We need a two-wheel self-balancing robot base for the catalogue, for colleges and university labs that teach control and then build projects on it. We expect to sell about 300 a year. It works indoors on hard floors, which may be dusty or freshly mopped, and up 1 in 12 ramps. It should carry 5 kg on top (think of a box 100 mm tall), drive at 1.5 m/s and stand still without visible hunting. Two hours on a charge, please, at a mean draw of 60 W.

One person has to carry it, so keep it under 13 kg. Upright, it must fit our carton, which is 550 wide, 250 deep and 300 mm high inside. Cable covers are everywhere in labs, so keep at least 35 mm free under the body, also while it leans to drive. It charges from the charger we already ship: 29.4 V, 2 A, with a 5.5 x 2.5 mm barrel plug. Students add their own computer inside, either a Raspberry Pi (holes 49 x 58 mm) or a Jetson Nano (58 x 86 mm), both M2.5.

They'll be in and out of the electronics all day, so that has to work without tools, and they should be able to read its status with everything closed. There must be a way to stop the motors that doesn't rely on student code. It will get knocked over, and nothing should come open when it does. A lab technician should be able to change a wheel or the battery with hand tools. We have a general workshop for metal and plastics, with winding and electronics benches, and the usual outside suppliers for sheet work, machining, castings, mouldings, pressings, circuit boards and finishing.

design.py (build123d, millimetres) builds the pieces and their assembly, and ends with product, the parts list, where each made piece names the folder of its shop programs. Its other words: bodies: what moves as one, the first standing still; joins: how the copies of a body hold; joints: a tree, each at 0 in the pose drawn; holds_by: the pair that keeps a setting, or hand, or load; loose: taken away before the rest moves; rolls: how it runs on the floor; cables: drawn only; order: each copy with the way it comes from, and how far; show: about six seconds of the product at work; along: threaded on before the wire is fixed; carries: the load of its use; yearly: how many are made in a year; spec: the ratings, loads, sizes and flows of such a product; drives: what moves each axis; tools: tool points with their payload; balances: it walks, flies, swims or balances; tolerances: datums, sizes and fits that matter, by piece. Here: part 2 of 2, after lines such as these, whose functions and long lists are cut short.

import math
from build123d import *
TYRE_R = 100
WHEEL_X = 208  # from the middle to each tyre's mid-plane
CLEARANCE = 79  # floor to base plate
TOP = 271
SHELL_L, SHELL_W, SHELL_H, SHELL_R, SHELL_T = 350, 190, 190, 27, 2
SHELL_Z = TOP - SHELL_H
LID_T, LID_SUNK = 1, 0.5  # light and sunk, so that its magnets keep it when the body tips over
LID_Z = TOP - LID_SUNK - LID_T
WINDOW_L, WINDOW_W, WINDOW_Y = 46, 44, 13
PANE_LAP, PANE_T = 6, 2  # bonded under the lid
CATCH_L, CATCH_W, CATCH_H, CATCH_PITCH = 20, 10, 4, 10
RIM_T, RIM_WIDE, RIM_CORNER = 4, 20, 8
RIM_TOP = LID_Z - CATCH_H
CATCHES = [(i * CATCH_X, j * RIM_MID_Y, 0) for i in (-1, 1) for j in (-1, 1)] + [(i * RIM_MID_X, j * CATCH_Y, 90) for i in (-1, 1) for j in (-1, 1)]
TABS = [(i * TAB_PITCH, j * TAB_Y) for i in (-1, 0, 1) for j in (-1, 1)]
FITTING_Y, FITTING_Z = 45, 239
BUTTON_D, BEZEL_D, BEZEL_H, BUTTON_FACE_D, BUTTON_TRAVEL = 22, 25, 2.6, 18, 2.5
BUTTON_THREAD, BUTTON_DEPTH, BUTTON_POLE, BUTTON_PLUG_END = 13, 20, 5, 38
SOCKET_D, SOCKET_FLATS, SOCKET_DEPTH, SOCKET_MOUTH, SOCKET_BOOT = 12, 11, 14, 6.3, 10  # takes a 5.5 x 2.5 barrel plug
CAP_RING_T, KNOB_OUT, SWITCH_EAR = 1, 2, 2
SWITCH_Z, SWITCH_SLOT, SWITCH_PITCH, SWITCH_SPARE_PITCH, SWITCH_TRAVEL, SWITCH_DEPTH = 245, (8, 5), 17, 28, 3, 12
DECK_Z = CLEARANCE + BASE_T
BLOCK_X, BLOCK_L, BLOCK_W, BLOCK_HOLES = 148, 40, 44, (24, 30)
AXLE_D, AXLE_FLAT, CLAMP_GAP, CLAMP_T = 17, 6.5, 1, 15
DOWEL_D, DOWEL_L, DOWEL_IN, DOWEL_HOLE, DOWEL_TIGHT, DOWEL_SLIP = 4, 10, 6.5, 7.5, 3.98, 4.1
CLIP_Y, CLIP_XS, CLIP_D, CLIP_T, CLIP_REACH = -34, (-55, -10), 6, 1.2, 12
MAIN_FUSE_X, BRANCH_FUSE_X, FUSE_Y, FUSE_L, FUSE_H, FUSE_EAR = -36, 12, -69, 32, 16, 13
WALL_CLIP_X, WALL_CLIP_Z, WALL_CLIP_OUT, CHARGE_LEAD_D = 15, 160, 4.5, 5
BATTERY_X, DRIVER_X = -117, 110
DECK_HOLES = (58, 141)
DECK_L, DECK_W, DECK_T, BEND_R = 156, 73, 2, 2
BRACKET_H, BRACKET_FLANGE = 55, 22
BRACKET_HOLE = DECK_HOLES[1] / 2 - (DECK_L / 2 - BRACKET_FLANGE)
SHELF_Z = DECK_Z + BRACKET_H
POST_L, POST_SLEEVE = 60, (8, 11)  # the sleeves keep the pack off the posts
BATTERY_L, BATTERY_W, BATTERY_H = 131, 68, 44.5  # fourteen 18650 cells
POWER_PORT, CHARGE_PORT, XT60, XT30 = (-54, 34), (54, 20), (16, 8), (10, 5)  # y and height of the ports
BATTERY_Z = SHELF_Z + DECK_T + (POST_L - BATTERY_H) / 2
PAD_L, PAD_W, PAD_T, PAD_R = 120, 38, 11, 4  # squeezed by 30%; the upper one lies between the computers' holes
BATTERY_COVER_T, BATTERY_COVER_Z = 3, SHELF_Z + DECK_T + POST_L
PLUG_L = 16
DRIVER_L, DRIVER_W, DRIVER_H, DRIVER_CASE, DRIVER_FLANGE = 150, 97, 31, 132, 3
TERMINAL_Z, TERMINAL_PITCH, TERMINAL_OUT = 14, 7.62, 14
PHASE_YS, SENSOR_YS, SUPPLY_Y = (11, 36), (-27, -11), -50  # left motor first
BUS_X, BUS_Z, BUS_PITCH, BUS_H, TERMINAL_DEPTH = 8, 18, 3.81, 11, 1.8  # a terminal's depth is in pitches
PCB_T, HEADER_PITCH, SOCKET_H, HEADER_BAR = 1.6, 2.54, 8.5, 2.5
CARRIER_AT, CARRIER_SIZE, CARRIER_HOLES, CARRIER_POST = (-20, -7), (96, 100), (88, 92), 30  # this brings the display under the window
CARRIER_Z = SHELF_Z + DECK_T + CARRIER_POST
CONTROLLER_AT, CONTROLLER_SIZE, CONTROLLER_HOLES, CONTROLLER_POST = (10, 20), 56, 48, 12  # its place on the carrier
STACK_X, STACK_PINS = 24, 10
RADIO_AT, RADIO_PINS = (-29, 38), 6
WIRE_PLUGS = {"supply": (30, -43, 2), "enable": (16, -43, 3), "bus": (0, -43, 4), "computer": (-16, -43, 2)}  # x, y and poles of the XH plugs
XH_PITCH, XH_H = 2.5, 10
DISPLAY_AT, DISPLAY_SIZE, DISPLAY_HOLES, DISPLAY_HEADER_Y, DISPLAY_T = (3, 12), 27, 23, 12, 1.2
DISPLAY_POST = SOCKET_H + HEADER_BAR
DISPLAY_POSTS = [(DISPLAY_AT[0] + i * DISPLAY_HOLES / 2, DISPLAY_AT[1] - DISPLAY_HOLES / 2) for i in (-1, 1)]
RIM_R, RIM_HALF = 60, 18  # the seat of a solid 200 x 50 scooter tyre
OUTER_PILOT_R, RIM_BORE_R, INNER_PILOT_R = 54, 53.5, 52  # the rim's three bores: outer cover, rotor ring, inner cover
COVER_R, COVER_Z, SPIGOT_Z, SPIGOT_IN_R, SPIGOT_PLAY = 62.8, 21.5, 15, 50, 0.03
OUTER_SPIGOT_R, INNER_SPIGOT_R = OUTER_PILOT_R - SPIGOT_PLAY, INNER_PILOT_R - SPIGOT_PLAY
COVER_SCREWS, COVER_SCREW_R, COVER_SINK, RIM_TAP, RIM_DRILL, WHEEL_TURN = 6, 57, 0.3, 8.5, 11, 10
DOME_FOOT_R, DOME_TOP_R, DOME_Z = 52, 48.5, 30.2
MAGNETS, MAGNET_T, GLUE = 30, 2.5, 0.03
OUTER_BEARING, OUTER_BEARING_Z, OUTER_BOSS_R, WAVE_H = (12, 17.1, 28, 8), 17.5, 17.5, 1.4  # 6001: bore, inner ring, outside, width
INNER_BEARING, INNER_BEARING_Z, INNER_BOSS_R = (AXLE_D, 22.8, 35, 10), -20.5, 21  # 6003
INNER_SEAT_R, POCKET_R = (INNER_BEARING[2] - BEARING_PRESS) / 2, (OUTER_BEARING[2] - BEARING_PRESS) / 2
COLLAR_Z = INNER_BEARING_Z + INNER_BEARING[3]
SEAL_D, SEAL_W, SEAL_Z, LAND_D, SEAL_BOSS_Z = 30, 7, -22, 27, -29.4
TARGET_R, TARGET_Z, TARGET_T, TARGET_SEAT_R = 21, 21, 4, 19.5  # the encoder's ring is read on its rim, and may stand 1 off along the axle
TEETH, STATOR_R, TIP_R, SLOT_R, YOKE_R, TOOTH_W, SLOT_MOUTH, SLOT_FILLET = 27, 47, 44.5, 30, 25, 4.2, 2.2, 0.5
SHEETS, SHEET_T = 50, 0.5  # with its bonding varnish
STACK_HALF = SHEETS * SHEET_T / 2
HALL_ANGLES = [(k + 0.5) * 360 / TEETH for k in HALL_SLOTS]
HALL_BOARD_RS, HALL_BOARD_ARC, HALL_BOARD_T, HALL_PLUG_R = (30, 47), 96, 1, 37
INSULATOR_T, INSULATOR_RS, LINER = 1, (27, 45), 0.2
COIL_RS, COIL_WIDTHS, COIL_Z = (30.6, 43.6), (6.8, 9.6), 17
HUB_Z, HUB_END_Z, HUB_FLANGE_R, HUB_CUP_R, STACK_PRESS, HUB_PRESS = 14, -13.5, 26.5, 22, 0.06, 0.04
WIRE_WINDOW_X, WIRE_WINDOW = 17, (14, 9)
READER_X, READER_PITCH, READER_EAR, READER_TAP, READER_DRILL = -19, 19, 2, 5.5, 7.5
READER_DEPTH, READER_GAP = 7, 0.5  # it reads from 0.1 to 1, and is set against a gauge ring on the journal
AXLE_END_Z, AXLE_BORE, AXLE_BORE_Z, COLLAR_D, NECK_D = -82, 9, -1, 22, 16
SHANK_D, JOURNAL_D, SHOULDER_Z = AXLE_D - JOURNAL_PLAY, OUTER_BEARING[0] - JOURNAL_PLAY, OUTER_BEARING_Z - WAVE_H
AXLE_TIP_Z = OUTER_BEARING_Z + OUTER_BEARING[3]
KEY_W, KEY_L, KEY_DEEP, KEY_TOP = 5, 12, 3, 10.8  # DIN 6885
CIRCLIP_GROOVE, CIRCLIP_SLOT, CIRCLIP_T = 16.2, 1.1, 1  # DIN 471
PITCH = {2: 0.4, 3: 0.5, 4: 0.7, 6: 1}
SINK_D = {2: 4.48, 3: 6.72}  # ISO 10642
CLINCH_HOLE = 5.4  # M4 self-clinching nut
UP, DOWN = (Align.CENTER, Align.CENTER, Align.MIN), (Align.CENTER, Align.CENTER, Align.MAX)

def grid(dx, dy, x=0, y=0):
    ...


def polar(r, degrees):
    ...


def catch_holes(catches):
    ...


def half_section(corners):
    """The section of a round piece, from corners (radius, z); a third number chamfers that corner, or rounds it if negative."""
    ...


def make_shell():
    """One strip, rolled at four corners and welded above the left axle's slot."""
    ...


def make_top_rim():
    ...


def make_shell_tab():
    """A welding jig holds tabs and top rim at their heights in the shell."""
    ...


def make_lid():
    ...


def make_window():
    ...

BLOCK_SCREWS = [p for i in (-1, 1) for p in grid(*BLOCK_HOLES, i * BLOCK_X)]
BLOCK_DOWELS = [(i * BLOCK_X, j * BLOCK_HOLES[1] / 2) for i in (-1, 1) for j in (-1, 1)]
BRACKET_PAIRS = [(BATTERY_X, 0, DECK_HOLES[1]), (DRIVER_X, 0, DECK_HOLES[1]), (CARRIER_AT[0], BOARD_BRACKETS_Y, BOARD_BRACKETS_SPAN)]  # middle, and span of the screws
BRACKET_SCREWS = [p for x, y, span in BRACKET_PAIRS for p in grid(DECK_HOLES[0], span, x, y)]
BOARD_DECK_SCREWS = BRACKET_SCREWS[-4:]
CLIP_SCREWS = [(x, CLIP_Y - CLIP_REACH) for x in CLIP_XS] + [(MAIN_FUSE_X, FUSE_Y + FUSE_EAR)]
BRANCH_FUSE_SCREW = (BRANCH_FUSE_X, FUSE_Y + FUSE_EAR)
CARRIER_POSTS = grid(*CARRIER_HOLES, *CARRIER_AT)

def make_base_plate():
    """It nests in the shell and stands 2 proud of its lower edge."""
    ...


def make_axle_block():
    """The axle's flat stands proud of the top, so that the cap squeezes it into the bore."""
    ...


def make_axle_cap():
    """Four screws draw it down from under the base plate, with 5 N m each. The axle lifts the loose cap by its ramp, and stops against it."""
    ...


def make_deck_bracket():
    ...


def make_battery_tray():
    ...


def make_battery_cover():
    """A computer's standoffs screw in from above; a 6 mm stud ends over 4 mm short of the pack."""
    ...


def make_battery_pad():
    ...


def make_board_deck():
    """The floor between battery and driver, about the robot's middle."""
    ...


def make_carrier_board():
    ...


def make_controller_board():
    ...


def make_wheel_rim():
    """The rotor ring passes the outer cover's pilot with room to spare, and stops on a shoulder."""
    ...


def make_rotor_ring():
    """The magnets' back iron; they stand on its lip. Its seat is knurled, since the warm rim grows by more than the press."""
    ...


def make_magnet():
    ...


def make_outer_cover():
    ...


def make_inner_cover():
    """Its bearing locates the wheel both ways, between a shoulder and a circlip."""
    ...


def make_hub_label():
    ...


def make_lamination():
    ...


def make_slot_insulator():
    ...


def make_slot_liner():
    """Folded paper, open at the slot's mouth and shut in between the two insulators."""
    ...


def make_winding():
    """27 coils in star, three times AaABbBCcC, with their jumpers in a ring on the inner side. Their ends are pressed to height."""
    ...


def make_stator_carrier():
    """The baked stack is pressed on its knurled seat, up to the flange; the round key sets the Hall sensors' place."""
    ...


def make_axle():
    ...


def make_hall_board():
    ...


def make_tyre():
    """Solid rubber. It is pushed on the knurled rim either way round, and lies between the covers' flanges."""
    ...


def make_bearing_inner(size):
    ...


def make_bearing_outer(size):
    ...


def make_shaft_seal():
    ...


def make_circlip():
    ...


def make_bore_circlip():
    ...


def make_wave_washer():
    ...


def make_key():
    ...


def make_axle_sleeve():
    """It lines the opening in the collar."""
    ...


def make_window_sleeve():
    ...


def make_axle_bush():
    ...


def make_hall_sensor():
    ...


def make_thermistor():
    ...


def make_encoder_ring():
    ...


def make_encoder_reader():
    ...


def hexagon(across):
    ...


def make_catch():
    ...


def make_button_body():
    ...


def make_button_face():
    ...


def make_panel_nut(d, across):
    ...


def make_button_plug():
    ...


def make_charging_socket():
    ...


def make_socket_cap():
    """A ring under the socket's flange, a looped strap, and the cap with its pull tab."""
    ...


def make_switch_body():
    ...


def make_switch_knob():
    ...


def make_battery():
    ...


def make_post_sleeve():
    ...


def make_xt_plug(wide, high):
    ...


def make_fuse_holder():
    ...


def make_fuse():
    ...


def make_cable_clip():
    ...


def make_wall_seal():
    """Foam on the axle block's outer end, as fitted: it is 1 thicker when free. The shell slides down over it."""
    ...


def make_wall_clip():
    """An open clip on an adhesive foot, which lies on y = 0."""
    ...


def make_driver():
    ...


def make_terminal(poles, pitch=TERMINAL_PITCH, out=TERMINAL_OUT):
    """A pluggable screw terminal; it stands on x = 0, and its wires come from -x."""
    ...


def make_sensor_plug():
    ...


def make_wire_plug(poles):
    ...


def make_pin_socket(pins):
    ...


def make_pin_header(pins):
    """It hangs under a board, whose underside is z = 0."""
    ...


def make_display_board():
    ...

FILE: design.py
def make_display_glass():
    with BuildPart() as glass:
        with Locations((0, 0.3, DISPLAY_T)):
            Box(DISPLAY_SIZE - 0.4, 18.6, 1.5, align=UP)
    return glass.part


def make_radio():
    header = make_pin_header(RADIO_PINS)
    with BuildPart() as radio:
        with Locations((0, -16, 0)):
            Box(16, 36, 1.2, align=UP)
        with Locations((0, -19, 1.2)):
            Box(13, 27, 1.8, align=UP)
        add(header)
    return radio.part


# ======== Fasteners: the face that bears on the work is z = 0

def make_standoff(d, across, length, depth, stud=0):
    with BuildPart() as standoff:
        extrude(hexagon(across), length)
        with Locations((0, 0, length)):
            Cylinder(d / 2, depth, align=DOWN, mode=Mode.SUBTRACT)
        if stud:
            Cylinder(d / 2, stud, align=DOWN)
        else:
            Cylinder(d / 2, depth, align=UP, mode=Mode.SUBTRACT)
    return standoff.part


def screw(d, length, head, top, key, deep):
    """A shank under the given head's section, with a hexagon socket."""
    with BuildPart() as part:
        revolve(half_section([(0, -length), (d / 2, -length, 0.1 * d), *head, (0, top)]), Axis.Z)
        with BuildSketch(Plane.XY.offset(top)):
            add(hexagon(key))
        extrude(amount=-deep, mode=Mode.SUBTRACT)
    return part.part


def make_cap_screw(d, length):
    wide, key = {2: (3.8, 1.5), 4: (7, 3)}[d]
    return screw(d, length, [(d / 2, 0), (wide / 2, 0), (wide / 2, d, 0.1 * d)], d, key, 0.55 * d)


def make_button_screw(d, length):
    wide, high, key = {3: (5.7, 1.65, 2), 6: (10.5, 3.3, 4)}[d]
    return screw(d, length, [(d / 2, 0), (wide / 2, 0), (wide / 2, 0.15 * high), (0.42 * wide, 0.6 * high), (0.25 * wide, high)], high, key, 0.6 * high)


def make_sunk_screw(d, length):
    key, deep = {2: (1.3, 0.75), 3: (2, 1.3)}[d]
    return screw(d, length, [(d / 2, (d - SINK_D[d]) / 2), (SINK_D[d] / 2, 0)], 0, key, deep)


def make_clinch_nut():
    with BuildPart() as nut:
        Cylinder(7.9 / 2, 2, align=UP)
        Cylinder(CLINCH_HOLE / 2, 0.9, align=DOWN)
        Hole(4 / 2)
    return nut.part


def make_lock_nut():
    with BuildPart() as nut:
        extrude(hexagon(7), 3.4)
        Cylinder(3.4, 5, align=UP)
        Hole(4 / 2)
    return nut.part


def make_dowel():
    with BuildPart() as dowel:
        Cylinder(DOWEL_D / 2, DOWEL_L, align=UP)
        chamfer(dowel.edges().filter_by(GeomType.CIRCLE), 0.4)
    return dowel.part


# ======== Places

def at(x, y, z, turn=0):
    return Location((x, y, z), (0, 0, turn))


def under(x, y, z):
    return Location((x, y, z), (180, 0, 0))


def on_end_wall(y, z):
    return Plane((SHELL_L / 2, y, z), x_dir=(0, 1, 0), z_dir=(1, 0, 0)).location


SIDES = (-1, 1)  # left, right
STATORS = [Plane((s * WHEEL_X, 0, TYRE_R), x_dir=(0, 0, 1), z_dir=(s, 0, 0)).location for s in SIDES]
ROTORS = [stator * at(0, 0, 0, -s * WHEEL_TURN) for s, stator in zip(SIDES, STATORS)]
TYRES = [at((s - 1) * WHEEL_X, 0, 0) * ROTORS[1] for s in SIDES]
BRACKETS = [at(x, y + j * (span / 2 - BRACKET_HOLE), DECK_Z + BRACKET_H / 2, 90 - j * 90) for x, y, span in BRACKET_PAIRS for j in (-1, 1)]
BUTTON, SOCKET, SWITCH = on_end_wall(-FITTING_Y, FITTING_Z), on_end_wall(FITTING_Y, FITTING_Z), on_end_wall(0, SWITCH_Z)
CARRIER = at(*CARRIER_AT, CARRIER_Z)
CONTROLLER = CARRIER * at(*CONTROLLER_AT, PCB_T + CONTROLLER_POST)
DISPLAY = CONTROLLER * at(*DISPLAY_AT, PCB_T + DISPLAY_POST)
CONTROLLER_POSTS = grid(CONTROLLER_HOLES, CONTROLLER_HOLES)
TERMINAL_X, TERMINAL_HEIGHT = DRIVER_X - DRIVER_W / 2, SHELF_Z + TERMINAL_Z
BUS = Plane((DRIVER_X + BUS_X, (DRIVER_CASE + TERMINAL_DEPTH * BUS_PITCH) / 2, SHELF_Z + BUS_Z), x_dir=(0, 0, -1), z_dir=(0, 1, 0)).location  # its lead leaves upward, clear of the shell's tabs
FUSES = [at(MAIN_FUSE_X, FUSE_Y, DECK_Z), at(BRANCH_FUSE_X, FUSE_Y, SHELF_Z + DECK_T)]
POWER_PLUG, CHARGE_PLUG = [at(BATTERY_X + BATTERY_W / 2, y, BATTERY_Z + z) for y, z in (POWER_PORT, CHARGE_PORT)]
COVER_HOLES = [polar(COVER_SCREW_R, k * 360 / COVER_SCREWS) for k in range(COVER_SCREWS)]
THERMISTOR_ANGLE = 11 * 360 / TEETH

if __name__ == "__main__":
    tab, catch, clinch_nut, bracket = make_shell_tab(), make_catch(), make_clinch_nut(), make_deck_bracket()
    block, cap, dowel, pad, clip, lock_nut = make_axle_block(), make_axle_cap(), make_dowel(), make_battery_pad(), make_cable_clip(), make_lock_nut()
    m2, m3, m4, m4_long, m6 = make_cap_screw(2, 6), make_button_screw(3, 6), make_cap_screw(4, 10), make_cap_screw(4, 12), make_button_screw(6, 40)
    switch_screw, catch_screw, cover_screw, post_sleeve = make_sunk_screw(2, 4), make_sunk_screw(3, 8), make_sunk_screw(3, 10), make_post_sleeve()
    battery_post, carrier_post = make_standoff(4, 7, POST_L, 12, stud=8), make_standoff(3, 5.5, CARRIER_POST, CARRIER_POST / 2)
    controller_post, display_post = make_standoff(3, 5.5, CONTROLLER_POST, CONTROLLER_POST / 2), make_standoff(2, 4, DISPLAY_POST, DISPLAY_POST / 2)
    stack_socket, stack_header, phase_terminal, sensor_plug = make_pin_socket(STACK_PINS), make_pin_header(STACK_PINS), make_terminal(3), make_sensor_plug()
    tyre, rim, ring, magnet, label = make_tyre(), make_wheel_rim(), make_rotor_ring(), make_magnet(), make_hub_label()
    outer_cover, inner_cover, seal, circlip, washer = make_outer_cover(), make_inner_cover(), make_shaft_seal(), make_circlip(), make_wave_washer()
    axle, key, hub, lamination, insulator, winding = make_axle(), make_key(), make_stator_carrier(), make_lamination(), make_slot_insulator(), make_winding()
    hall_board, hall, thermistor, reader, target = make_hall_board(), make_hall_sensor(), make_thermistor(), make_encoder_reader(), make_encoder_ring()
    liner, bore_circlip, fuse_holder = make_slot_liner(), make_bore_circlip(), make_fuse_holder()
    assembly = Compound(children=[
        at(0, 0, CLEARANCE) * make_base_plate(),  # Base plate-1
        at(0, 0, SHELL_Z) * make_shell(),  # Shell-1
        at(0, 0, RIM_TOP - RIM_T) * make_top_rim(),  # Top rim-1
        *[at(x, y, DECK_Z, 0 if y > 0 else 180) * tab for x, y in TABS],  # Shell tab
        *[under(x, y, CLEARANCE) * m4 for x, y in TABS],  # Shell screw
        *[at(x, y, RIM_TOP, turn) * catch for x, y, turn in CATCHES],  # Magnetic catch
        *[at(x, y, RIM_TOP + CATCH_H - COVER_SINK) * catch_screw for x, y in catch_holes(CATCHES)],  # Catch screw
        at(0, 0, LID_Z) * make_lid(),  # Lid-1
        at(0, WINDOW_Y, LID_Z - PANE_T) * make_window(),  # Window-1
        BUTTON * make_button_body(),  # Power button body-1
        BUTTON * make_button_face(),  # Power button face-1
        BUTTON * at(0, 0, -SHELL_T) * make_panel_nut(BUTTON_D, 25),  # Power button nut-1
        BUTTON * make_button_plug(),  # Button plug-1
        SOCKET * make_socket_cap(),  # Socket cap-1
        SOCKET * at(0, 0, CAP_RING_T) * make_charging_socket(),  # Charging socket-1
        SOCKET * at(0, 0, -SHELL_T) * make_panel_nut(SOCKET_D, 14),  # Charging socket nut-1
        at(WALL_CLIP_X, SHELL_W / 2 - SHELL_T, WALL_CLIP_Z) * make_wall_clip(),  # Wall clip-1
        SWITCH * make_switch_body(),  # Enable switch body-1
        SWITCH * make_switch_knob(),  # Enable switch knob-1
        *[SWITCH * at(i * SWITCH_PITCH / 2, 0, 0) * switch_screw for i in SIDES],  # Switch screw
        *[at(s * BLOCK_X, 0, DECK_Z, 90 - s * 90) * block for s in SIDES],  # Axle block
        *[at(x, y, DECK_Z + DOWEL_IN - DOWEL_L) * dowel for x, y in BLOCK_DOWELS],  # Dowel
        *[at(s * BLOCK_X, 0, TYRE_R + AXLE_FLAT) * cap for s in SIDES],  # Axle cap
        *[at(s * (BLOCK_X + BLOCK_L / 2), 0, DECK_Z, 90 - s * 90) * make_wall_seal() for s in SIDES],  # Wall seal
        *[under(x, y, CLEARANCE) * m6 for x, y in BLOCK_SCREWS],  # Clamp screw, thread lock
        *[place * bracket for place in BRACKETS],  # Deck bracket
        *[place * side * at(i * DECK_HOLES[0] / 2, BRACKET_HOLE, DECK_T - BRACKET_H / 2) * clinch_nut for place in BRACKETS for side in (Location(), Rotation(0, 180, 0)) for i in SIDES],  # Bracket nut
        *[under(x, y, CLEARANCE) * m4 for x, y in BRACKET_SCREWS],  # Bracket screw
        at(BATTERY_X, 0, SHELF_Z) * make_battery_tray(),  # Battery tray-1
        *[at(x, y, SHELF_Z + DECK_T) * battery_post for x, y in grid(*DECK_HOLES, BATTERY_X)],  # Battery standoff
        *[at(x, y, SHELF_Z + DECK_T) * post_sleeve for x, y in grid(*DECK_HOLES, BATTERY_X)],  # Post sleeve
        *[at(BATTERY_X, 0, SHELF_Z + DECK_T + z) * pad for z in (0, POST_L - PAD_T)],  # Battery pad
        at(BATTERY_X, 0, BATTERY_Z) * make_battery(),  # Battery-1
        at(BATTERY_X, 0, BATTERY_COVER_Z) * make_battery_cover(),  # Battery cover-1
        *[at(x, y, BATTERY_COVER_Z + BATTERY_COVER_T) * m4 for x, y in grid(*DECK_HOLES, BATTERY_X)],  # Battery cover screw
        POWER_PLUG * make_xt_plug(*XT60),  # Battery plug-1
        CHARGE_PLUG * make_xt_plug(*XT30),  # Charge plug-1
        *[place * fuse_holder for place in FUSES],  # Fuse holder
        FUSES[0] * at(0, 0, FUSE_H) * make_fuse(),  # Fuse-1
        FUSES[1] * at(0, 0, FUSE_H) * make_fuse(),  # Branch fuse-1
        *[at(x, CLIP_Y, DECK_Z) * clip for x in CLIP_XS],  # Cable clip
        *[under(x, y, CLEARANCE) * m4_long for x, y in CLIP_SCREWS],  # Clip screw
        *[at(x, y, DECK_Z + 2 * CLIP_T) * lock_nut for x, y in CLIP_SCREWS],  # Clip nut
        under(*BRANCH_FUSE_SCREW, SHELF_Z) * m4_long,  # Clip screw-4
        at(*BRANCH_FUSE_SCREW, SHELF_Z + DECK_T + 2 * CLIP_T) * lock_nut,  # Clip nut-4
        at(DRIVER_X, 0, SHELF_Z) * make_driver(),  # Motor driver-1
        *[at(x, y, SHELF_Z + DRIVER_FLANGE) * m4 for x, y in grid(*DECK_HOLES, DRIVER_X)],  # Driver screw
        *[at(TERMINAL_X, y, TERMINAL_HEIGHT) * phase_terminal for y in PHASE_YS],  # Phase terminal
        *[at(TERMINAL_X, y, TERMINAL_HEIGHT) * sensor_plug for y in SENSOR_YS],  # Sensor plug
        at(TERMINAL_X, SUPPLY_Y, TERMINAL_HEIGHT) * make_terminal(4),  # Supply terminal-1
        BUS * make_terminal(6, BUS_PITCH, BUS_H),  # Bus terminal-1
        at(0, 0, SHELF_Z) * make_board_deck(),  # Board deck-1
        *[at(x, y, SHELF_Z + DECK_T) * m4 for x, y in BOARD_DECK_SCREWS],  # Board deck screw
        *[at(x, y, SHELF_Z + DECK_T) * carrier_post for x, y in CARRIER_POSTS],  # Carrier standoff
        *[under(x, y, SHELF_Z) * m3 for x, y in CARRIER_POSTS],  # Standoff screw
        CARRIER * make_carrier_board(),  # Carrier board-1
        *[at(x, y, CARRIER_Z + PCB_T) * m3 for x, y in CARRIER_POSTS],  # Carrier screw
        *[CONTROLLER * at(i * STACK_X, 0, -CONTROLLER_POST, 90) * stack_socket for i in SIDES],  # Stack socket
        CARRIER * at(*RADIO_AT, PCB_T) * make_pin_socket(RADIO_PINS),  # Radio socket-1
        CARRIER * at(*RADIO_AT, PCB_T + SOCKET_H + HEADER_BAR) * make_radio(),  # Radio module-1
        CARRIER * at(*WIRE_PLUGS["supply"][:2], PCB_T) * make_wire_plug(2),  # Supply connector-1
        CARRIER * at(*WIRE_PLUGS["enable"][:2], PCB_T) * make_wire_plug(3),  # Enable connector-1
        CARRIER * at(*WIRE_PLUGS["bus"][:2], PCB_T) * make_wire_plug(4),  # Bus connector-1
        CARRIER * at(*WIRE_PLUGS["computer"][:2], PCB_T) * make_wire_plug(2),  # Computer outlet-1
        *[CONTROLLER * at(x, y, -CONTROLLER_POST) * controller_post for x, y in CONTROLLER_POSTS],  # Controller standoff
        *[CONTROLLER * place * m3 for place in [under(x, y, -CONTROLLER_POST - PCB_T) for x, y in CONTROLLER_POSTS] + [at(x, y, PCB_T) for x, y in CONTROLLER_POSTS]],  # Controller screw
        CONTROLLER * make_controller_board(),  # Controller board-1
        *[CONTROLLER * at(i * STACK_X, 0, 0, 90) * stack_header for i in SIDES],  # Stack header
        DISPLAY * at(0, DISPLAY_HEADER_Y, -DISPLAY_POST) * make_pin_socket(4),  # Display socket-1
        *[CONTROLLER * at(x, y, PCB_T) * display_post for x, y in DISPLAY_POSTS],  # Display standoff
        *[CONTROLLER * place * m2 for place in [under(x, y, 0) for x, y in DISPLAY_POSTS] + [at(x, y, PCB_T + DISPLAY_POST + DISPLAY_T) for x, y in DISPLAY_POSTS]],  # Display screw
        DISPLAY * make_display_board(),  # Display board-1
        DISPLAY * make_display_glass(),  # Display glass-1
        *[stator * axle for stator in STATORS],  # Axle
        *[stator * at(AXLE_D / 2 - KEY_DEEP, 0, HUB_Z / 2) * key for stator in STATORS],  # Key
        *[stator * at(0, 0, AXLE_END_Z) * make_axle_bush() for stator in STATORS],  # Axle bush
        *[stator * at(0, 0, COLLAR_Z / 2) * make_axle_sleeve() for stator in STATORS],  # Axle sleeve
        *[stator * at(WIRE_WINDOW_X, 0, 0) * make_window_sleeve() for stator in STATORS],  # Window sleeve
        *[stator * hub for stator in STATORS],  # Stator carrier
        *[stator * at(0, 0, STACK_HALF - (k + 1) * SHEET_T) * lamination for stator in STATORS for k in range(SHEETS)],  # Stator lamination
        *[stator * at(0, 0, z) * insulator for stator in STATORS for z in (STACK_HALF, -STACK_HALF - INSULATOR_T)],  # Slot insulator
        *[stator * at(0, 0, 0, (k + 0.5) * 360 / TEETH) * liner for stator in STATORS for k in range(TEETH)],  # Slot liner
        *[stator * winding for stator in STATORS],  # Stator winding
        *[stator * at(0, 0, 0, a) * hall for stator in STATORS for a in HALL_ANGLES],  # Hall sensor
        *[stator * at(0, 0, COIL_Z, HALL_ANGLES[1]) * hall_board for stator in STATORS],  # Hall board
        *[stator * at(*polar(sum(COIL_RS) / 2, THERMISTOR_ANGLE), COIL_Z, THERMISTOR_ANGLE) * thermistor for stator in STATORS],  # Thermistor
        *[stator * at(READER_X, 0, HUB_Z) * reader for stator in STATORS],  # Encoder reader
        *[stator * at(READER_X, j * READER_PITCH / 2, HUB_Z + READER_EAR) * m2 for stator in STATORS for j in SIDES],  # Reader screw, thread lock
        *[stator * at(0, 0, INNER_BEARING_Z) * make_bearing_inner(INNER_BEARING) for stator in STATORS],  # Inboard bearing inner ring
        *[rotor * at(0, 0, INNER_BEARING_Z) * make_bearing_outer(INNER_BEARING) for rotor in ROTORS],  # Inboard bearing outer ring
        *[stator * at(0, 0, OUTER_BEARING_Z) * make_bearing_inner(OUTER_BEARING) for stator in STATORS],  # Outboard bearing inner ring
        *[rotor * at(0, 0, OUTER_BEARING_Z) * make_bearing_outer(OUTER_BEARING) for rotor in ROTORS],  # Outboard bearing outer ring
        *[stator * at(0, 0, INNER_BEARING_Z - CIRCLIP_T) * circlip for stator in STATORS],  # Circlip
        *[rotor * at(0, 0, COLLAR_Z) * bore_circlip for rotor in ROTORS],  # Bore circlip
        *[rotor * at(0, 0, SEAL_Z - SEAL_W) * seal for rotor in ROTORS],  # Shaft seal
        *[stator * at(0, 0, SHOULDER_Z) * washer for stator in STATORS],  # Wave washer
        *[rotor * inner_cover for rotor in ROTORS],  # Inner cover
        *[rotor * outer_cover for rotor in ROTORS],  # Outer cover
        *[rotor * at(0, 0, TARGET_Z) * target for rotor in ROTORS],  # Encoder ring
        *[rotor * at(0, 0, DOME_Z) * label for rotor in ROTORS],  # Hub label
        *[rotor * side * at(x, y, COVER_Z - COVER_SINK) * cover_screw for rotor in ROTORS for side in (under(0, 0, 0), Location()) for x, y in COVER_HOLES],  # Cover screw, thread lock
        *[rotor * ring for rotor in ROTORS],  # Rotor ring
        *[rotor * at(0, 0, 0, k * 360 / MAGNETS) * magnet for rotor in ROTORS for k in range(MAGNETS)],  # Rotor magnet
        *[rotor * rim for rotor in ROTORS],  # Wheel rim
        *[place * tyre for place in TYRES],  # Tyre
    ])


# ======== Wiring

RED, PINK = "#c8231e", "#e6cfe0"


def lead(d, colour, *corners):
    """A cable on the chassis through these corners, each rounded to a little over three diameters."""
    points = [Vector(corner) for corner in corners]
    ways = [(b - a).normalized() for a, b in zip(points, points[1:])]
    through = [(points[0], ways[0])]
    for corner, before, after in zip(points[1:], ways, ways[1:]):
        radius, half = 3.3 * d + 1, math.radians(before.get_angle(after)) / 2
        reach, apex = radius * math.tan(half), corner + (after - before).normalized() * radius * (1 / math.cos(half) - 1)
        through += [(corner - before * reach, before), *[(apex, (before + after).normalized())] * (half > 0.3), (corner + after * reach, after)]
    through.append((points[-1], ways[-1]))
    return {"d": d, "finish": f"{colour} plastic", "through": [["chassis", [round(v, 2) for v in p], [round(v, 3) for v in way]] for p, way in through]}


def motor_leads(k):
    """Three phase wires and the sensor lead run from the stator through the hollow axle to the driver."""
    side, place = SIDES[k], lambda *p: (STATORS[k] * Location(p)).position
    mouth, pads, far_end = TERMINAL_X - TERMINAL_OUT, COIL_Z + HALL_BOARD_T + 1.5, HALL_ANGLES[1] + HALL_BOARD_ARC / 2
    ends = [PHASE_YS[k] - side * n * TERMINAL_PITCH for n in (-1, 0, 1)] + [SENSOR_YS[k]]
    tails = [[(COIL_RS[0], y, COIL_Z - 0.5)] for y in (-6.5, -1.4, 1.4)] + [[(*polar(HALL_PLUG_R, 16), pads), (*polar(HALL_PLUG_R, HALL_ANGLES[1] - HALL_BOARD_ARC / 2), pads)]]
    leads = []
    for d, (x, y), spread, tail, end in zip((2.2, 2.2, 2.2, 2.4), ((1.2, -1.2), (-1.2, -1.2), (-1.2, 1.2), (1, 1.3)), (-3.8, -1.3, 1.3, 3.8), tails, ends):
        inside = [*tail[::-1], (WIRE_WINDOW_X, spread, 17.6), (WIRE_WINDOW_X, 0.7 * spread, -3 - 1.1 * x), (x, y, -5.1 - x), (x, y, AXLE_END_Z - 20)]
        path = [place(*p) for p in inside]
        y, z = path[-1].Y, path[-1].Z
        if side < 0:
            low = DECK_Z + CLIP_T + CLIP_D / 2 + x
            path += [(CLIP_XS[0] - 18, CLIP_Y + y, low), (mouth - 13 - y, CLIP_Y + y, low), (mouth - 13 - y, end, TERMINAL_HEIGHT)]
        else:
            path += [(mouth - 10.5 + x, 0.3 * end + y, z), (mouth - 10.5 + x, end, TERMINAL_HEIGHT)]
        leads.append(lead(d, "black", *path, (mouth, end, TERMINAL_HEIGHT)))
    leads.append(lead(1.2, "grey", place(-TARGET_R - READER_GAP - READER_DEPTH, 0, pads), place(*polar(41, 176), pads + 1), place(*polar(41, 150), pads + 1), place(*polar(HALL_PLUG_R + 1, far_end), pads)))
    leads.append(lead(0.8, "white", place(*polar(HALL_PLUG_R - 2, THERMISTOR_ANGLE - 2), pads - 1), place(*polar(HALL_PLUG_R - 2, far_end), pads)))
    return leads


def body_leads():
    """All that stay on the chassis keep inside the shell's tabs. Button, enable switch and charging lead are unplugged through the lid before the shell lifts off."""
    mouth, over, wall = TERMINAL_X - TERMINAL_OUT, SHELF_Z + DRIVER_H + 10, SHELL_W / 2 - SHELL_T - WALL_CLIP_OUT
    back, low, high = SHELL_L / 2 - BUTTON_PLUG_END, FITTING_Z - BUTTON_POLE, FITTING_Z + BUTTON_POLE
    plus, minus = -FITTING_Y - BUTTON_POLE, -FITTING_Y + BUTTON_POLE
    poles = [Vector(mouth, SUPPLY_Y + (k - 1.5) * TERMINAL_PITCH, TERMINAL_HEIGHT) for k in range(4)]  # plus, plus, minus, minus: a clamp for each wire
    plug = {name: (CARRIER * Location((x, y, PCB_T + XH_H))).position for name, (x, y, _) in WIRE_PLUGS.items()}
    red, black = [(POWER_PLUG * Location((PLUG_L, j * 3.6, 0))).position for j in SIDES]
    charge, bus = (CHARGE_PLUG * Location((PLUG_L, 0, 0))).position, (BUS * Location((-BUS_H, 0, 0))).position
    (main_in, main_out), (branch_out, branch_in) = [[(place * Location((i * FUSE_L / 2, 0, FUSE_H / 2))).position for i in SIDES] for place in FUSES]
    live, ground = [plug["supply"] + (i * XH_PITCH / 2, 0, 0) for i in SIDES]
    leads = [
        lead(3.6, RED, red, red + (14, 0, 0), red + (16, -15, -18), main_in - (17, 0, 0), main_in),
        lead(3.6, RED, main_out, (mouth, FUSE_Y, main_out.Z), (mouth, FUSE_Y, over), (90, plus, over), (back - 20, plus, low), (back, plus, low)),
        lead(3.6, "black", black, black + (14, 0, 0), (-34, -61, over + 12), (40, -61, over + 12), (90, minus, over), (back - 20, minus, low), (back, minus, low)),
        lead(2.2, RED, poles[0], poles[0] - (5, 0, 0), branch_in + (5, 0, 0), branch_in),
        lead(1.6, RED, branch_out, branch_out - (8, 0, 0), (branch_out.X - 8, FUSE_Y, live.Z + 18), live + (0, 0, 18), live),
        lead(1.6, "black", poles[3], poles[3] - (10, 0, 0), (mouth - 10, poles[3].Y, ground.Z + 14), ground + (0, 0, 14), ground),
        lead(CHARGE_LEAD_D, "black", (SHELL_L / 2 + CAP_RING_T - SOCKET_DEPTH - SOCKET_BOOT, FITTING_Y, FITTING_Z), (142, FITTING_Y, FITTING_Z), (120, 64, 238), (94, 79, 222),
             (62, 87, 190), (WALL_CLIP_X + 20, wall, WALL_CLIP_Z), (WALL_CLIP_X - 20, wall, WALL_CLIP_Z), charge + (20, 0, 0), charge),
        lead(2, PINK, plug["bus"], plug["bus"] + (0, 0, 28), (60, 5, over + 8), (135, 30, over + 4), bus + (0, 0, 18), bus),
    ]
    for k, (colour, y, pole) in enumerate(((RED, plus, poles[1]), ("black", minus, poles[2]))):
        leads.append(lead(3.6, colour, (back, y, high), (back - 28, y, high), (75, y, over + 22), pole + (-14, 0, over + 22 - pole.Z), pole - (14, 0, 0), pole))
        pin, tag = plug["enable"] + (k * XH_PITCH, 0, 0), SHELL_L / 2 - SWITCH_DEPTH
        leads.append(lead(1.2, PINK, pin, pin + (0, 0, 22 - 2 * k), (120, 3 * k - 15, over + 4), (tag - 14, 3 * k, SWITCH_Z), (tag, 3 * k, SWITCH_Z)))
    return leads


# ======== Order of assembly

X, Y, Z = (1, 0, 0), (0, 1, 0), (0, 0, 1)
BELOW, LEFT = (0, 0, -1), (-1, 0, 0)


def copies(name, count, batch=0):
    """The names of one batch of a piece's copies."""
    return [f"{name}-{batch * count + n + 1}" for n in range(count)]


def put(names, way=None, travel=40):
    step = {"put": [names] if isinstance(names, str) else names}
    return {**step, "from": list(way), "travel": travel} if way else step


def group(name, steps, way, travel):
    return [{"group": name, "steps": steps}, put(f"@{name}", way, travel)]


def wheel_steps(k):
    n, out, inward, side = k + 1, (SIDES[k], 0, 0), (-SIDES[k], 0, 0), ("left", "right")[k]
    insulators, screws, magnets = copies("Slot insulator", 2, k), copies("Cover screw, thread lock", 2 * COVER_SCREWS, k), copies("Rotor magnet", MAGNETS, k)
    first, *sheets = copies("Stator lamination", SHEETS, k)
    stack = [put(first), *[put(sheet, inward, 5) for sheet in sheets]]  # baked under pressure on a mandrel, to length
    stator = [put(f"Stator carrier-{n}"), put(f"Window sleeve-{n}", out, 20), *group(f"{side} stack", stack, inward, 30), put(copies("Slot liner", TEETH, k), inward, 30),
              put(insulators[0], out, 10), put(insulators[1], inward, 10), {"put": [f"Stator winding-{n}"], "in_place": "wound"},
              put(copies("Hall sensor", 3, k), out, 15), put([f"Hall board-{n}", f"Thermistor-{n}"], out, 10),
              put(f"Encoder reader-{n}", out, 10), put(copies("Reader screw, thread lock", 2, k), out, 15)]
    rotor = [put(f"Wheel rim-{n}"), put(f"Rotor ring-{n}", out, 45), put(magnets[::2], out, 45), put(magnets[1::2], out, 45), put(f"Tyre-{n}", out, 60)]
    inner = [put(f"Inner cover-{n}"), put([f"Inboard bearing inner ring-{n}", f"Inboard bearing outer ring-{n}"], out, 20), put(f"Bore circlip-{n}", out, 10)]
    outer = [put(f"Outer cover-{n}"), put([f"Outboard bearing inner ring-{n}", f"Outboard bearing outer ring-{n}"], inward, 15), put(f"Encoder ring-{n}", inward, 15)]
    motor = [put(f"Axle-{n}"), put([f"Key-{n}", f"Axle sleeve-{n}"], Z, 10), put(f"Axle bush-{n}", inward, 10), *group(f"{side} stator", stator, out, 50),
             put(f"Wave washer-{n}", out, 12), *group(f"{side} inner cover", inner, inward, 80), put(f"Circlip-{n}", inward, 70), put(f"Shaft seal-{n}", inward, 70),
             *group(f"{side} rotor", rotor, out, 60),  # lowered on a guided press that holds axle and rim in line against the magnets' pull
             put(screws[:COVER_SCREWS], inward, 20),
             *group(f"{side} outer cover", outer, out, 20), put(screws[COVER_SCREWS:], out, 20), put(f"Hub label-{n}", out, 5)]
    return [*group(f"{side} block", [put(f"Axle block-{n}"), put(copies("Dowel", 2, k), BELOW, 10), put(f"Wall seal-{n}", out, 10)], Z, 10),
            *group(f"{side} motor", motor, out, 60), put(f"Axle cap-{n}", Z, 10), put(copies("Clamp screw, thread lock", 4, k), BELOW, 55)]


def bracket_steps(k):
    nuts = copies("Bracket nut", 4, k)
    return group(f"bracket {k + 1}", [put(f"Deck bracket-{k + 1}"), put(nuts[:2], Z, 5), put(nuts[2:], BELOW, 5)], Z, 60)

controller_steps = [put("Controller board-1"), put(copies("Stack header", 2), BELOW, 10), put("Display socket-1", Z, 10), put(copies("Display standoff", 2), Z, 10),
                    put(copies("Display screw", 2), BELOW, 10), put(["Display board-1", "Display glass-1"], Z, 12), put(copies("Display screw", 2, 1), Z, 10)]
carrier_steps = [put("Carrier board-1"), put([*copies("Stack socket", 2), "Radio socket-1", "Supply connector-1", "Enable connector-1", "Bus connector-1", "Computer outlet-1"], Z, 10),
                 put(copies("Controller standoff", 4), Z, 10), put(copies("Controller screw", 4), BELOW, 10)]
deck_steps = [put("Board deck-1"), put(copies("Carrier standoff", 4), Z, 10), put(copies("Standoff screw", 4), BELOW, 12),
              put("Fuse holder-2", Z, 10), put("Clip screw-4", BELOW, 15), put("Clip nut-4", Z, 10), put("Branch fuse-1", Z, 10)]
shell_steps = [put("Shell-1"), put("Top rim-1", Z, 15), put(copies("Shell tab", 6), BELOW, 10),
               put(copies("Magnetic catch", 8), Z, 10), put(copies("Catch screw", 16), Z, 15), {"put": ["Wall clip-1"], "path": [[0, -40, 0], [0, 0, SHELL_H]]},
               put(["Power button body-1", "Power button face-1"], X, 35), put("Power button nut-1", LEFT, 30),
               *group("charging socket", [put("Charging socket-1"), put("Socket cap-1", LEFT, 35)], X, 35), put("Charging socket nut-1", LEFT, 30),
               put(["Enable switch body-1", "Enable switch knob-1"], LEFT, 10), put(copies("Switch screw", 2), X, 10)]
order = [
    put("Base plate-1"), *wheel_steps(0), *wheel_steps(1),
    put(["Fuse holder-1", *copies("Cable clip", 2)], Z, 10), put(copies("Clip screw", 3), BELOW, 15), put(copies("Clip nut", 3), Z, 10), put("Fuse-1", Z, 10),
    *[step for k in range(len(BRACKETS)) for step in bracket_steps(k)], put(copies("Bracket screw", len(BRACKET_SCREWS)), BELOW, 15),
    *group("board deck", deck_steps, Z, 20), put(copies("Board deck screw", 4), Z, 15),
    *group("carrier", carrier_steps, Z, 30), put(copies("Carrier screw", 4), Z, 10),
    *group("controller", controller_steps, Z, 30), put(copies("Controller screw", 4, 1), Z, 10), put("Radio module-1", Z, 15),
    put("Motor driver-1", Z, 30), put(copies("Driver screw", 4), Z, 40),
    put([*copies("Phase terminal", 2), *copies("Sensor plug", 2), "Supply terminal-1"], LEFT, 12), put("Bus terminal-1", Y, 12),
    put("Battery tray-1", Z, 20), put(copies("Battery standoff", 4), Z, 20), put(copies("Post sleeve", 4), Z, 65), put("Battery pad-1", Z, 70), put("Battery-1", Z, 70),
    *group("battery cover", [put("Battery cover-1"), put("Battery pad-2", BELOW, 5)], Z, 20), put(copies("Battery cover screw", 4), Z, 15),
    *group("shell", shell_steps, Z, 150), put(copies("Shell screw", 6), BELOW, 15),
    put("Button plug-1", LEFT, 20), put(["Battery plug-1", "Charge plug-1"], X, 12),
    *group("lid", [put("Lid-1"), put("Window-1", BELOW, 5)], Z, 20),
]


# ======== Product

def made(folder, material, finish, **more):
    return {"folder": folder, "material": material, "finish": finish, **more}


def unit(name, material, finish, grams, **more):
    return {"bought": name, "material": material, "finish": finish, "grams": grams, **more}


def thread(d, start, end, male=False, x=0):
    return {"male": male, "d": d, "pitch": PITCH.get(d, 1), "from": [x, 0, start], "to": [x, 0, end]}


def standoff(d, length, grams):
    return unit(f"hexagon standoff M{d} x {length}, female-female, brass", "brass", "brass", grams, threads=[thread(d, 0, length / 2), thread(d, length, length / 2)])


def wheel_body(k):
    single = ["Tyre", "Wheel rim", "Rotor ring", "Inner cover", "Outer cover", "Hub label", "Encoder ring", "Shaft seal", "Bore circlip",
              "Inboard bearing outer ring", "Outboard bearing outer ring"]
    return [f"{name}-{k + 1}" for name in single] + copies("Rotor magnet", MAGNETS, k) + copies("Cover screw, thread lock", 2 * COVER_SCREWS, k)


def wheel_joins(k):
    pairs = [("Tyre", "Wheel rim", "press"), ("Rotor ring", "Wheel rim", "press"),
             ("Inboard bearing outer ring", "Inner cover", "press"), ("Outboard bearing outer ring", "Outer cover", "press"),  # with retaining compound against creep
             ("Shaft seal", "Inner cover", "press"), ("Encoder ring", "Outer cover", "glue"), ("Hub label", "Outer cover", "glue"),
             ("Stator carrier", "Axle", "press"), ("Hall board", "Stator winding", "glue"), ("Thermistor", "Stator winding", "glue"),
             ("Axle bush", "Axle", "glue"), ("Axle sleeve", "Axle", "glue"), ("Window sleeve", "Stator carrier", "glue"),
             ("Wall seal", "Axle block", "glue")]
    n, sheets = k + 1, copies("Stator lamination", SHEETS, k)
    return ([[f"{a}-{n}", f"{b}-{n}", how] for a, b, how in pairs]
            + [[magnet, f"Rotor ring-{n}", "glue"] for magnet in copies("Rotor magnet", MAGNETS, k)]
            + [[sheet, before, "glue"] for sheet, before in zip(sheets[1:], sheets)]  # by their bonding varnish
            + [[sheet, f"Stator carrier-{n}", "press"] for sheet in sheets]
            + [[part, f"Stator winding-{n}", "glue"] for part in copies("Slot insulator", 2, k) + copies("Slot liner", TEETH, k)]  # varnished together
            + [[insulator, sheet, "glue"] for insulator, sheet in zip(copies("Slot insulator", 2, k), (sheets[0], sheets[-1]))]
            + [[sensor, f"Hall board-{n}", "solder"] for sensor in copies("Hall sensor", 3, k)]
            + [[sensor, sheets[0], "glue"] for sensor in copies("Hall sensor", 3, k)]
            + [[dowel, f"Axle block-{n}", "press"] for dowel in copies("Dowel", 2, k)])


WHITE, BLACK, SILVER = "#f4f4f6 paint", "#1c1c1e paint", "aluminium"
SHEET_ALLOY, BAR_ALLOY = "aluminium 5052-H32", "aluminium 6061-T6"
POWER_BUTTON = "panel push button 22 mm, latching, two poles, 36 V 20 A"
DRIVER = "two-channel brushless servo driver, 20 to 48 V, 15 A rated, 30 A peak, CAN, enable input, with plugs"
ENCODER = "magnetic ring encoder 5 V, 1024 lines, two channels, radial reader"
CHARGING_SOCKET = "DC barrel socket with two-core lead, panel 5.5 x 2.5, M12, 36 V 3 A"
ENABLE_SWITCH, OLED = "panel slide switch SPDT, 50 V 0.5 A", "OLED display module 0.96 inch, I2C, 3.3 V"
WHEELS = ("left wheel", "right wheel")

product = {
    "name": "Two-wheel self-balancing robot base",
    "yearly": 300,
    "pieces": {
        "Shell": made("shell", SHEET_ALLOY, WHITE),
        "Top rim": made("top_rim", SHEET_ALLOY, WHITE),
        "Shell tab": made("shell_tab", SHEET_ALLOY, WHITE),
        "Lid": made("lid", "steel DC01", WHITE),
        "Window": made("window", "acrylic", "#17181b plastic"),  # smoked, so that the lit display shows through
        "Base plate": made("base_plate", SHEET_ALLOY, SILVER),
        "Axle block": made("axle_block", BAR_ALLOY, SILVER),
        "Axle cap": made("axle_cap", BAR_ALLOY, SILVER),
        "Deck bracket": made("deck_bracket", SHEET_ALLOY, SILVER),
        "Battery tray": made("battery_tray", SHEET_ALLOY, SILVER),
        "Battery cover": made("battery_cover", SHEET_ALLOY, SILVER),
        "Battery pad": made("battery_pad", "foam", "black foam"),
        "Board deck": made("board_deck", SHEET_ALLOY, SILVER),
        "Carrier board": made("carrier_board", "FR4", "#1f7a45 plastic"),
        "Controller board": made("controller_board", "FR4", "#1f7a45 plastic"),
        "Hall board": made("hall_board", "FR4", "#1f7a45 plastic"),
        "Wheel rim": made("wheel_rim", BAR_ALLOY, SILVER),
        "Rotor ring": made("rotor_ring", "mild steel S235", "zinc steel"),
        "Outer cover": made("outer_cover", BAR_ALLOY, BLACK),
        "Inner cover": made("inner_cover", BAR_ALLOY, BLACK),
        "Hub label": made("hub_label", "PET", "#3a46a8 plastic"),
        "Axle": made("axle", "steel C45", "blackened steel"),
        "Stator carrier": made("stator_carrier", BAR_ALLOY, SILVER),
        "Stator lamination": made("lamination", "electrical steel M400-50A", "steel"),
        "Slot insulator": made("slot_insulator", "PET", "#efe9d8 plastic"),
        "Tyre": unit("solid scooter tyre 200 x 50, for a 120 hub-motor rim", "rubber NR", "black rubber", 920),
        "Stator winding": unit("enamelled copper winding wire, three phases of a 24 V 250 W brushless hub motor", "copper", "copper", 310),
        "Slot liner": unit("slot liner, aramid paper 0.2, folded, 25 long", "paper", "#efe9d8 plastic", 0.13),
        "Rotor magnet": unit("neodymium arc magnet N38H, 10.4 x 25 x 2.5", "neodymium", "nickel", 4.7),  # north and south inward by turns
        "Hall sensor": unit("Hall latch SS41F, 5 V", "epoxy", "black plastic", 0.1),
        "Thermistor": unit("NTC thermistor 10k", "epoxy", "black plastic", 0.1),
        "Encoder reader": unit(ENCODER, "PBT", "black plastic", 2),
        "Encoder ring": unit(ENCODER, "ferrite", "#4a3b33 plastic", 7),
        "Inboard bearing inner ring": {"bought": "BEARING 6003"},  # both sizes are 2RS with C3 play
        "Inboard bearing outer ring": {"bought": "BEARING 6003"},
        "Outboard bearing inner ring": {"bought": "BEARING 6001"},
        "Outboard bearing outer ring": {"bought": "BEARING 6001"},
        "Shaft seal": unit("rotary shaft seal 17 x 30 x 7, type A, nbr", "rubber", "black rubber", 7.4),
        "Circlip": unit("shaft circlip DIN 471 17 x 1, groove 16.2 x 1.1", "spring steel", "blackened spring steel", 0.8, flexible=True),
        "Bore circlip": unit("bore circlip DIN 472 35 x 1.5, groove 37 x 1.6", "spring steel", "blackened spring steel", 3.3, flexible=True),
        "Wave washer": unit("wave spring washer 16.8 x 12.3 x 0.2, free height 2, 25 N", "spring steel", "bright steel", 0.2, flexible=True),
        "Axle bush": unit("nylon cable bush for a 9 mm hole", "PA6", "black plastic", 0.2),
        "Axle sleeve": unit("silicone glass sleeving 8 mm", "silicone", "white plastic", 0.1),
        "Window sleeve": unit("silicone glass sleeving 12 mm", "silicone", "white plastic", 0.2),
        "Key": unit("round-ended key 5 x 5 x 12", "steel C45", "bright steel", 2.1),
        "Magnetic catch": unit("magnetic catch 20 x 10 x 4, neodymium in a plated holder with two countersunk holes, 6 N", "neodymium", "nickel", 5),
        "Power button body": unit(POWER_BUTTON, "stainless steel 304", "stainless steel", 26, threads=[thread(BUTTON_D, 0, -BUTTON_THREAD, True)]),
        "Power button face": unit(POWER_BUTTON, "stainless steel 304", "stainless steel", 4),
        "Power button nut": unit(POWER_BUTTON, "brass", "nickel", 4, threads=[thread(BUTTON_D, 0, -3)]),
        "Button plug": unit("four-pole plug for a 22 mm push button, 20 A", "PA6", "#f29a1f plastic", 14),
        "Charging socket": unit(CHARGING_SOCKET, "PA6-GF30", "black plastic", 2.6, threads=[thread(SOCKET_D, 0, -SOCKET_DEPTH, True)]),
        "Charging socket nut": unit(CHARGING_SOCKET, "brass", "nickel", 1.5, threads=[thread(SOCKET_D, 0, -3)]),
        "Socket cap": unit("tethered dust cap for a 12 mm DC socket", "rubber", "black rubber", 0.9),
        "Enable switch body": unit(ENABLE_SWITCH, "steel", "blackened steel", 2, threads=[thread(2, -SHELL_T, -SHELL_T - SWITCH_EAR, x=i * SWITCH_PITCH / 2) for i in SIDES]),
        "Enable switch knob": unit(ENABLE_SWITCH, "PA6", "black plastic", 0.1),
        "Battery": unit("lithium-ion battery pack 7S2P, 25.9 V 6 Ah, with 30 A protection board, thermistor and fused 3 A charge port", "PVC", "#2f4fa8 plastic", 720),
        "Post sleeve": unit("silicone tube 8 x 11, cut to 60", "silicone", "white plastic", 3),
        "Battery plug": unit("XT60 plug, 30 A", "PA6", "yellow plastic", 4),
        "Charge plug": unit("XT30 plug, 15 A", "PA6", "yellow plastic", 1.5),
        "Fuse holder": unit("blade fuse holder with mounting ear, 32 V 30 A", "PA6", "black plastic", 10),
        "Fuse": unit("blade fuse ATO 32 V 20 A", "PA6", "yellow plastic", 1.4),
        "Branch fuse": unit("blade fuse ATO 32 V 2 A", "PA6", "grey plastic", 1.4),
        "Wall clip": unit("self-adhesive nylon cable clip 5 mm", "PA6", "white plastic", 0.7),
        "Wall seal": unit("self-adhesive closed-cell EPDM foam 44 x 37 x 6, with a 17 mm hole", "foam", "black foam", 1.3),
        "Cable clip": unit("nylon cable loop clamp 6 mm, for an M4 screw", "PA6", "black plastic", 0.7),
        "Motor driver": unit(DRIVER, "aluminium", "#f08a3c paint", 430),
        "Phase terminal": unit(DRIVER, "PA6", "#58b86a plastic", 7),
        "Supply terminal": unit(DRIVER, "PA6", "#58b86a plastic", 9),
        "Bus terminal": unit(DRIVER, "PA6", "#58b86a plastic", 4),
        "Sensor plug": unit(DRIVER, "PA6", "white plastic", 1.5),
        "Stack socket": unit("socket strip, 10 ways, 2.54 mm", "PBT", "black plastic", 0.5),
        "Radio socket": unit("socket strip, 6 ways, 2.54 mm", "PBT", "black plastic", 0.3),
        "Display socket": unit("socket strip, 4 ways, 2.54 mm", "PBT", "black plastic", 0.2),
        "Stack header": unit("pin strip, 10 ways, 2.54 mm", "PBT", "black plastic", 0.6),
        "Supply connector": unit("JST XH connector, 2 poles, 3 A", "PA6", "white plastic", 0.5),
        "Enable connector": unit("JST XH connector, 3 poles, 3 A", "PA6", "white plastic", 0.6),
        "Bus connector": unit("JST XH connector, 4 poles, 3 A", "PA6", "white plastic", 0.8),
        "Computer outlet": unit("JST XH connector, 2 poles, 3 A, with its plug for the computer's converter", "PA6", "white plastic", 0.5),
        "Radio module": unit("Bluetooth serial module, 5 V", "FR4", "#2456a6 plastic", 3.5),
        "Display board": unit(OLED, "FR4", "#2456a6 plastic", 2.2),
        "Display glass": unit(OLED, "glass", "#23262e plastic", 1.6),
        "Battery standoff": unit("male-female hexagon standoff M4 x 60 + 8, brass", "brass", "brass", 21, threads=[thread(4, 0, -8, True), thread(4, POST_L, POST_L - 12)]),
        "Carrier standoff": standoff(3, CARRIER_POST, 5.4),
        "Controller standoff": standoff(3, CONTROLLER_POST, 2.1),
        "Display standoff": standoff(2, round(DISPLAY_POST), 1),
        "Dowel": {"bought": "ISO2338 4x10"},
        "Clip nut": {"bought": "ISO10511 M4"},
        "Clip screw": {"bought": "ISO4762 M4x12"},
        # Of the screws below, those that get no thread lock have a nylon patch, and so have the standoffs' studs.
        "Clamp screw, thread lock": {"bought": "ISO7380 M6x40"},
        "Cover screw, thread lock": {"bought": "ISO10642 M3x10", "finish": "blackened steel"},
        "Catch screw": {"bought": "ISO10642 M3x8", "finish": "zinc steel"},
        "Switch screw": {"bought": "ISO10642 M2x4", "finish": "blackened steel"},
        **{name: {"bought": "ISO4762 M2x6", "finish": "zinc steel"} for name in ("Display screw", "Reader screw, thread lock")},
        **{name: {"bought": "ISO7380 M3x6", "finish": "zinc steel"} for name in ("Standoff screw", "Carrier screw", "Controller screw")},
        **{name: {"bought": "ISO4762 M4x10", "finish": "zinc steel"} for name in ("Shell screw", "Bracket screw", "Battery cover screw", "Board deck screw", "Driver screw")},
        "Bracket nut": {"bought": "CLINCH M4"},
    },
    "bodies": {"chassis": ["Base plate-1"], WHEELS[0]: wheel_body(0), WHEELS[1]: wheel_body(1), "lid": ["Lid-1", "Window-1"],
               "button": ["Power button face-1"], "enable": ["Enable switch knob-1"]},
    "joins": [
        *wheel_joins(0), *wheel_joins(1),
        *[[part, "Shell-1", "weld"] for part in ["Top rim-1", *copies("Shell tab", 6)]],  # TIG stitches
        *[[nut, f"Deck bracket-{k + 1}", "press"] for k in range(len(BRACKETS)) for nut in copies("Bracket nut", 4, k)],  # clinched
        ["Window-1", "Lid-1", "glue"], ["Wall clip-1", "Shell-1", "glue"], ["Battery pad-1", "Battery tray-1", "glue"], ["Battery pad-2", "Battery cover-1", "glue"],
        ["Button plug-1", "Power button body-1", "press"], ["Battery plug-1", "Battery-1", "press"], ["Charge plug-1", "Battery-1", "press"],  # plugged in by hand
        ["Fuse-1", "Fuse holder-1", "press"], ["Branch fuse-1", "Fuse holder-2", "press"], ["Radio module-1", "Radio socket-1", "press"],  # plugged in by hand
        *[[part, "Carrier board-1", "solder"] for part in [*copies("Stack socket", 2), "Radio socket-1", "Supply connector-1", "Enable connector-1", "Bus connector-1", "Computer outlet-1"]],  # of a connector only its header
        *[[part, "Controller board-1", "solder"] for part in [*copies("Stack header", 2), "Display socket-1"]],
    ],
    "joints": [
        *[{"name": name, "type": "hinge", "on": "chassis", "moves": name, "at": [s * WHEEL_X, 0, TYRE_R], "axis": [1, 0, 0]} for name, s in zip(WHEELS, SIDES)],
        # All eight catches hold the lid alike, with 48 N against its 5 N of weight
        {"name": "lid", "type": "slide", "on": "chassis", "moves": "lid", "at": [0, 0, TOP], "axis": [0, 0, 1], "range": [0, 120], "loose": True, "holds_by": ["Magnetic catch-1", "Lid-1"]},
        {"name": "button", "type": "slide", "on": "chassis", "moves": "button", "at": [SHELL_L / 2, -FITTING_Y, FITTING_Z], "axis": [-1, 0, 0], "range": [0, BUTTON_TRAVEL]},
        {"name": "enable", "type": "slide", "on": "chassis", "moves": "enable", "at": [SHELL_L / 2, 0, SWITCH_Z], "axis": [0, 1, 0], "range": [0, SWITCH_TRAVEL]},
    ],
    "drives": [{"joint": name, "by": [f"Stator winding-{k + 1}", f"Rotor ring-{k + 1}"], "rated": 5, "peak": 10, "speed": 2400} for k, name in enumerate(WHEELS)],
    "tools": [{"on": "Lid-1", "at": [0, -15, LID_Z + LID_T], "payload_kg": 5}],
    "carries": [{"on": ["Lid-1"], "newtons": 50}],
    # The four lengths that set the wave washer's room are held to 0.05 each; it has 0.6 of travel.
    "tolerances": {
        "Wheel rim": {"general": "ISO 2768-mK", "datums": [[COVER_SCREW_R, 10, RIM_HALF], [OUTER_PILOT_R, 0, SPIGOT_Z + 1]],
                      "features": [{"at": [OUTER_PILOT_R, 0, SPIGOT_Z + 1], "size": "H7"}, {"at": [RIM_BORE_R, 0, 0], "size": "H7"},
                                   {"at": [INNER_PILOT_R, 0, -SPIGOT_Z - 1], "size": "H7", "position": 0.03}, {"at": [COVER_SCREW_R, 10, -RIM_HALF], "place": 0.05}]},
        "Outer cover": {"general": "ISO 2768-mK", "datums": [[COVER_SCREW_R, 10, RIM_HALF], [OUTER_SPIGOT_R, 0, SPIGOT_Z + 2]],
                        "features": [{"at": [OUTER_SPIGOT_R, 0, SPIGOT_Z + 2], "size": "h8"}, {"at": [POCKET_R, 0, AXLE_TIP_Z - 4], "size": "JS6", "position": 0.03},
                                     {"at": [POCKET_R - 1, 0, AXLE_TIP_Z], "place": 0.05}]},
        "Inner cover": {"general": "ISO 2768-mK", "datums": [[COVER_SCREW_R, 10, -RIM_HALF], [INNER_SPIGOT_R, 0, -SPIGOT_Z - 2]],
                        "features": [{"at": [INNER_SPIGOT_R, 0, -SPIGOT_Z - 2], "size": "h8"}, {"at": [INNER_SEAT_R, 0, -SPIGOT_Z], "size": "JS6", "position": 0.03},
                                     {"at": [INNER_SEAT_R - 2, 0, INNER_BEARING_Z], "place": 0.05}]},
        "Axle": {"general": "ISO 2768-mK", "datums": [[1 - COLLAR_D / 2, 0, COLLAR_Z], [-SHANK_D / 2, 0, -SPIGOT_Z]],
                 "features": [{"at": [1 - NECK_D / 2, 0, SHOULDER_Z], "place": 0.05}]},
    },
    "balances": True,
    "rolls": {"along": [0, -1, 0], "wheels": [[name, f"Tyre-{k + 1}"] for k, name in enumerate(WHEELS)]},
    # Rails
    #   25.9 V (21 to 29.4), 20 A: battery, XT60 plug, 20 A fuse, two-pole power button, the driver's supply terminal; 2.5 mm2 wire. The button cuts both drives.
    #   The driver is set to draw 20 A at most for both motors; the mean draw is 60 W.
    #   25.9 V, 2 A: the supply terminal's second pair of poles, 1.5 mm2 wire to the 2 A branch fuse, 0.33 mm2 wire to the carrier board's converter.
    #   A computer on the battery cover brings its own 5 V converter, which plugs into this branch at the carrier board's computer outlet.
    #   5 V, 1.5 A: carrier board to the CAN transceiver, radio, expansion header and controller.  3.3 V, 0.3 A: controller to processor, inertial sensor and display.
    #   29.4 V, 2 A: charging socket to the battery's fused XT30 port.
    # Loads and inputs
    #   Each hub motor, 10 A rated and 20 A peak: its channel of the driver, by three 1.5 mm2 phase wires through the axle.
    #   Braking is electrical, into the pack, whose overcharge cut-off lies in its charge port only. At 33 V the driver is set to coast, before the carrier's suppressor conducts.
    #   Each motor's Hall sensors, encoder and thermistor: Hall board, nine-core lead through the axle, the driver's sensor plug (5 V from the driver).
    #   Driver: four-core lead to the carrier board, for CAN, ground and its enable input.
    #   Enable switch: two wires to the carrier board, and on by copper to that input. Open, or with a wire off, it stops both drives without the processor.
    "cables": [*motor_leads(0), *motor_leads(1), *body_leads()],
    "order": order,
    "show": [
        {"move": {"button": BUTTON_TRAVEL, "enable": SWITCH_TRAVEL}, "seconds": 0.4},
        {"move": {"roll": 630}, "seconds": 2},
        {"move": {"roll": 0}, "seconds": 2},
        {"move": {"lid": 120}, "seconds": 1},
        {"move": {"lid": 0}, "seconds": 0.8},
    ],
    "spec": {"grams": 11000, "size": [477, 200, TOP], "volts": 25.9, "watts": 60, "run_hours": 2},
}
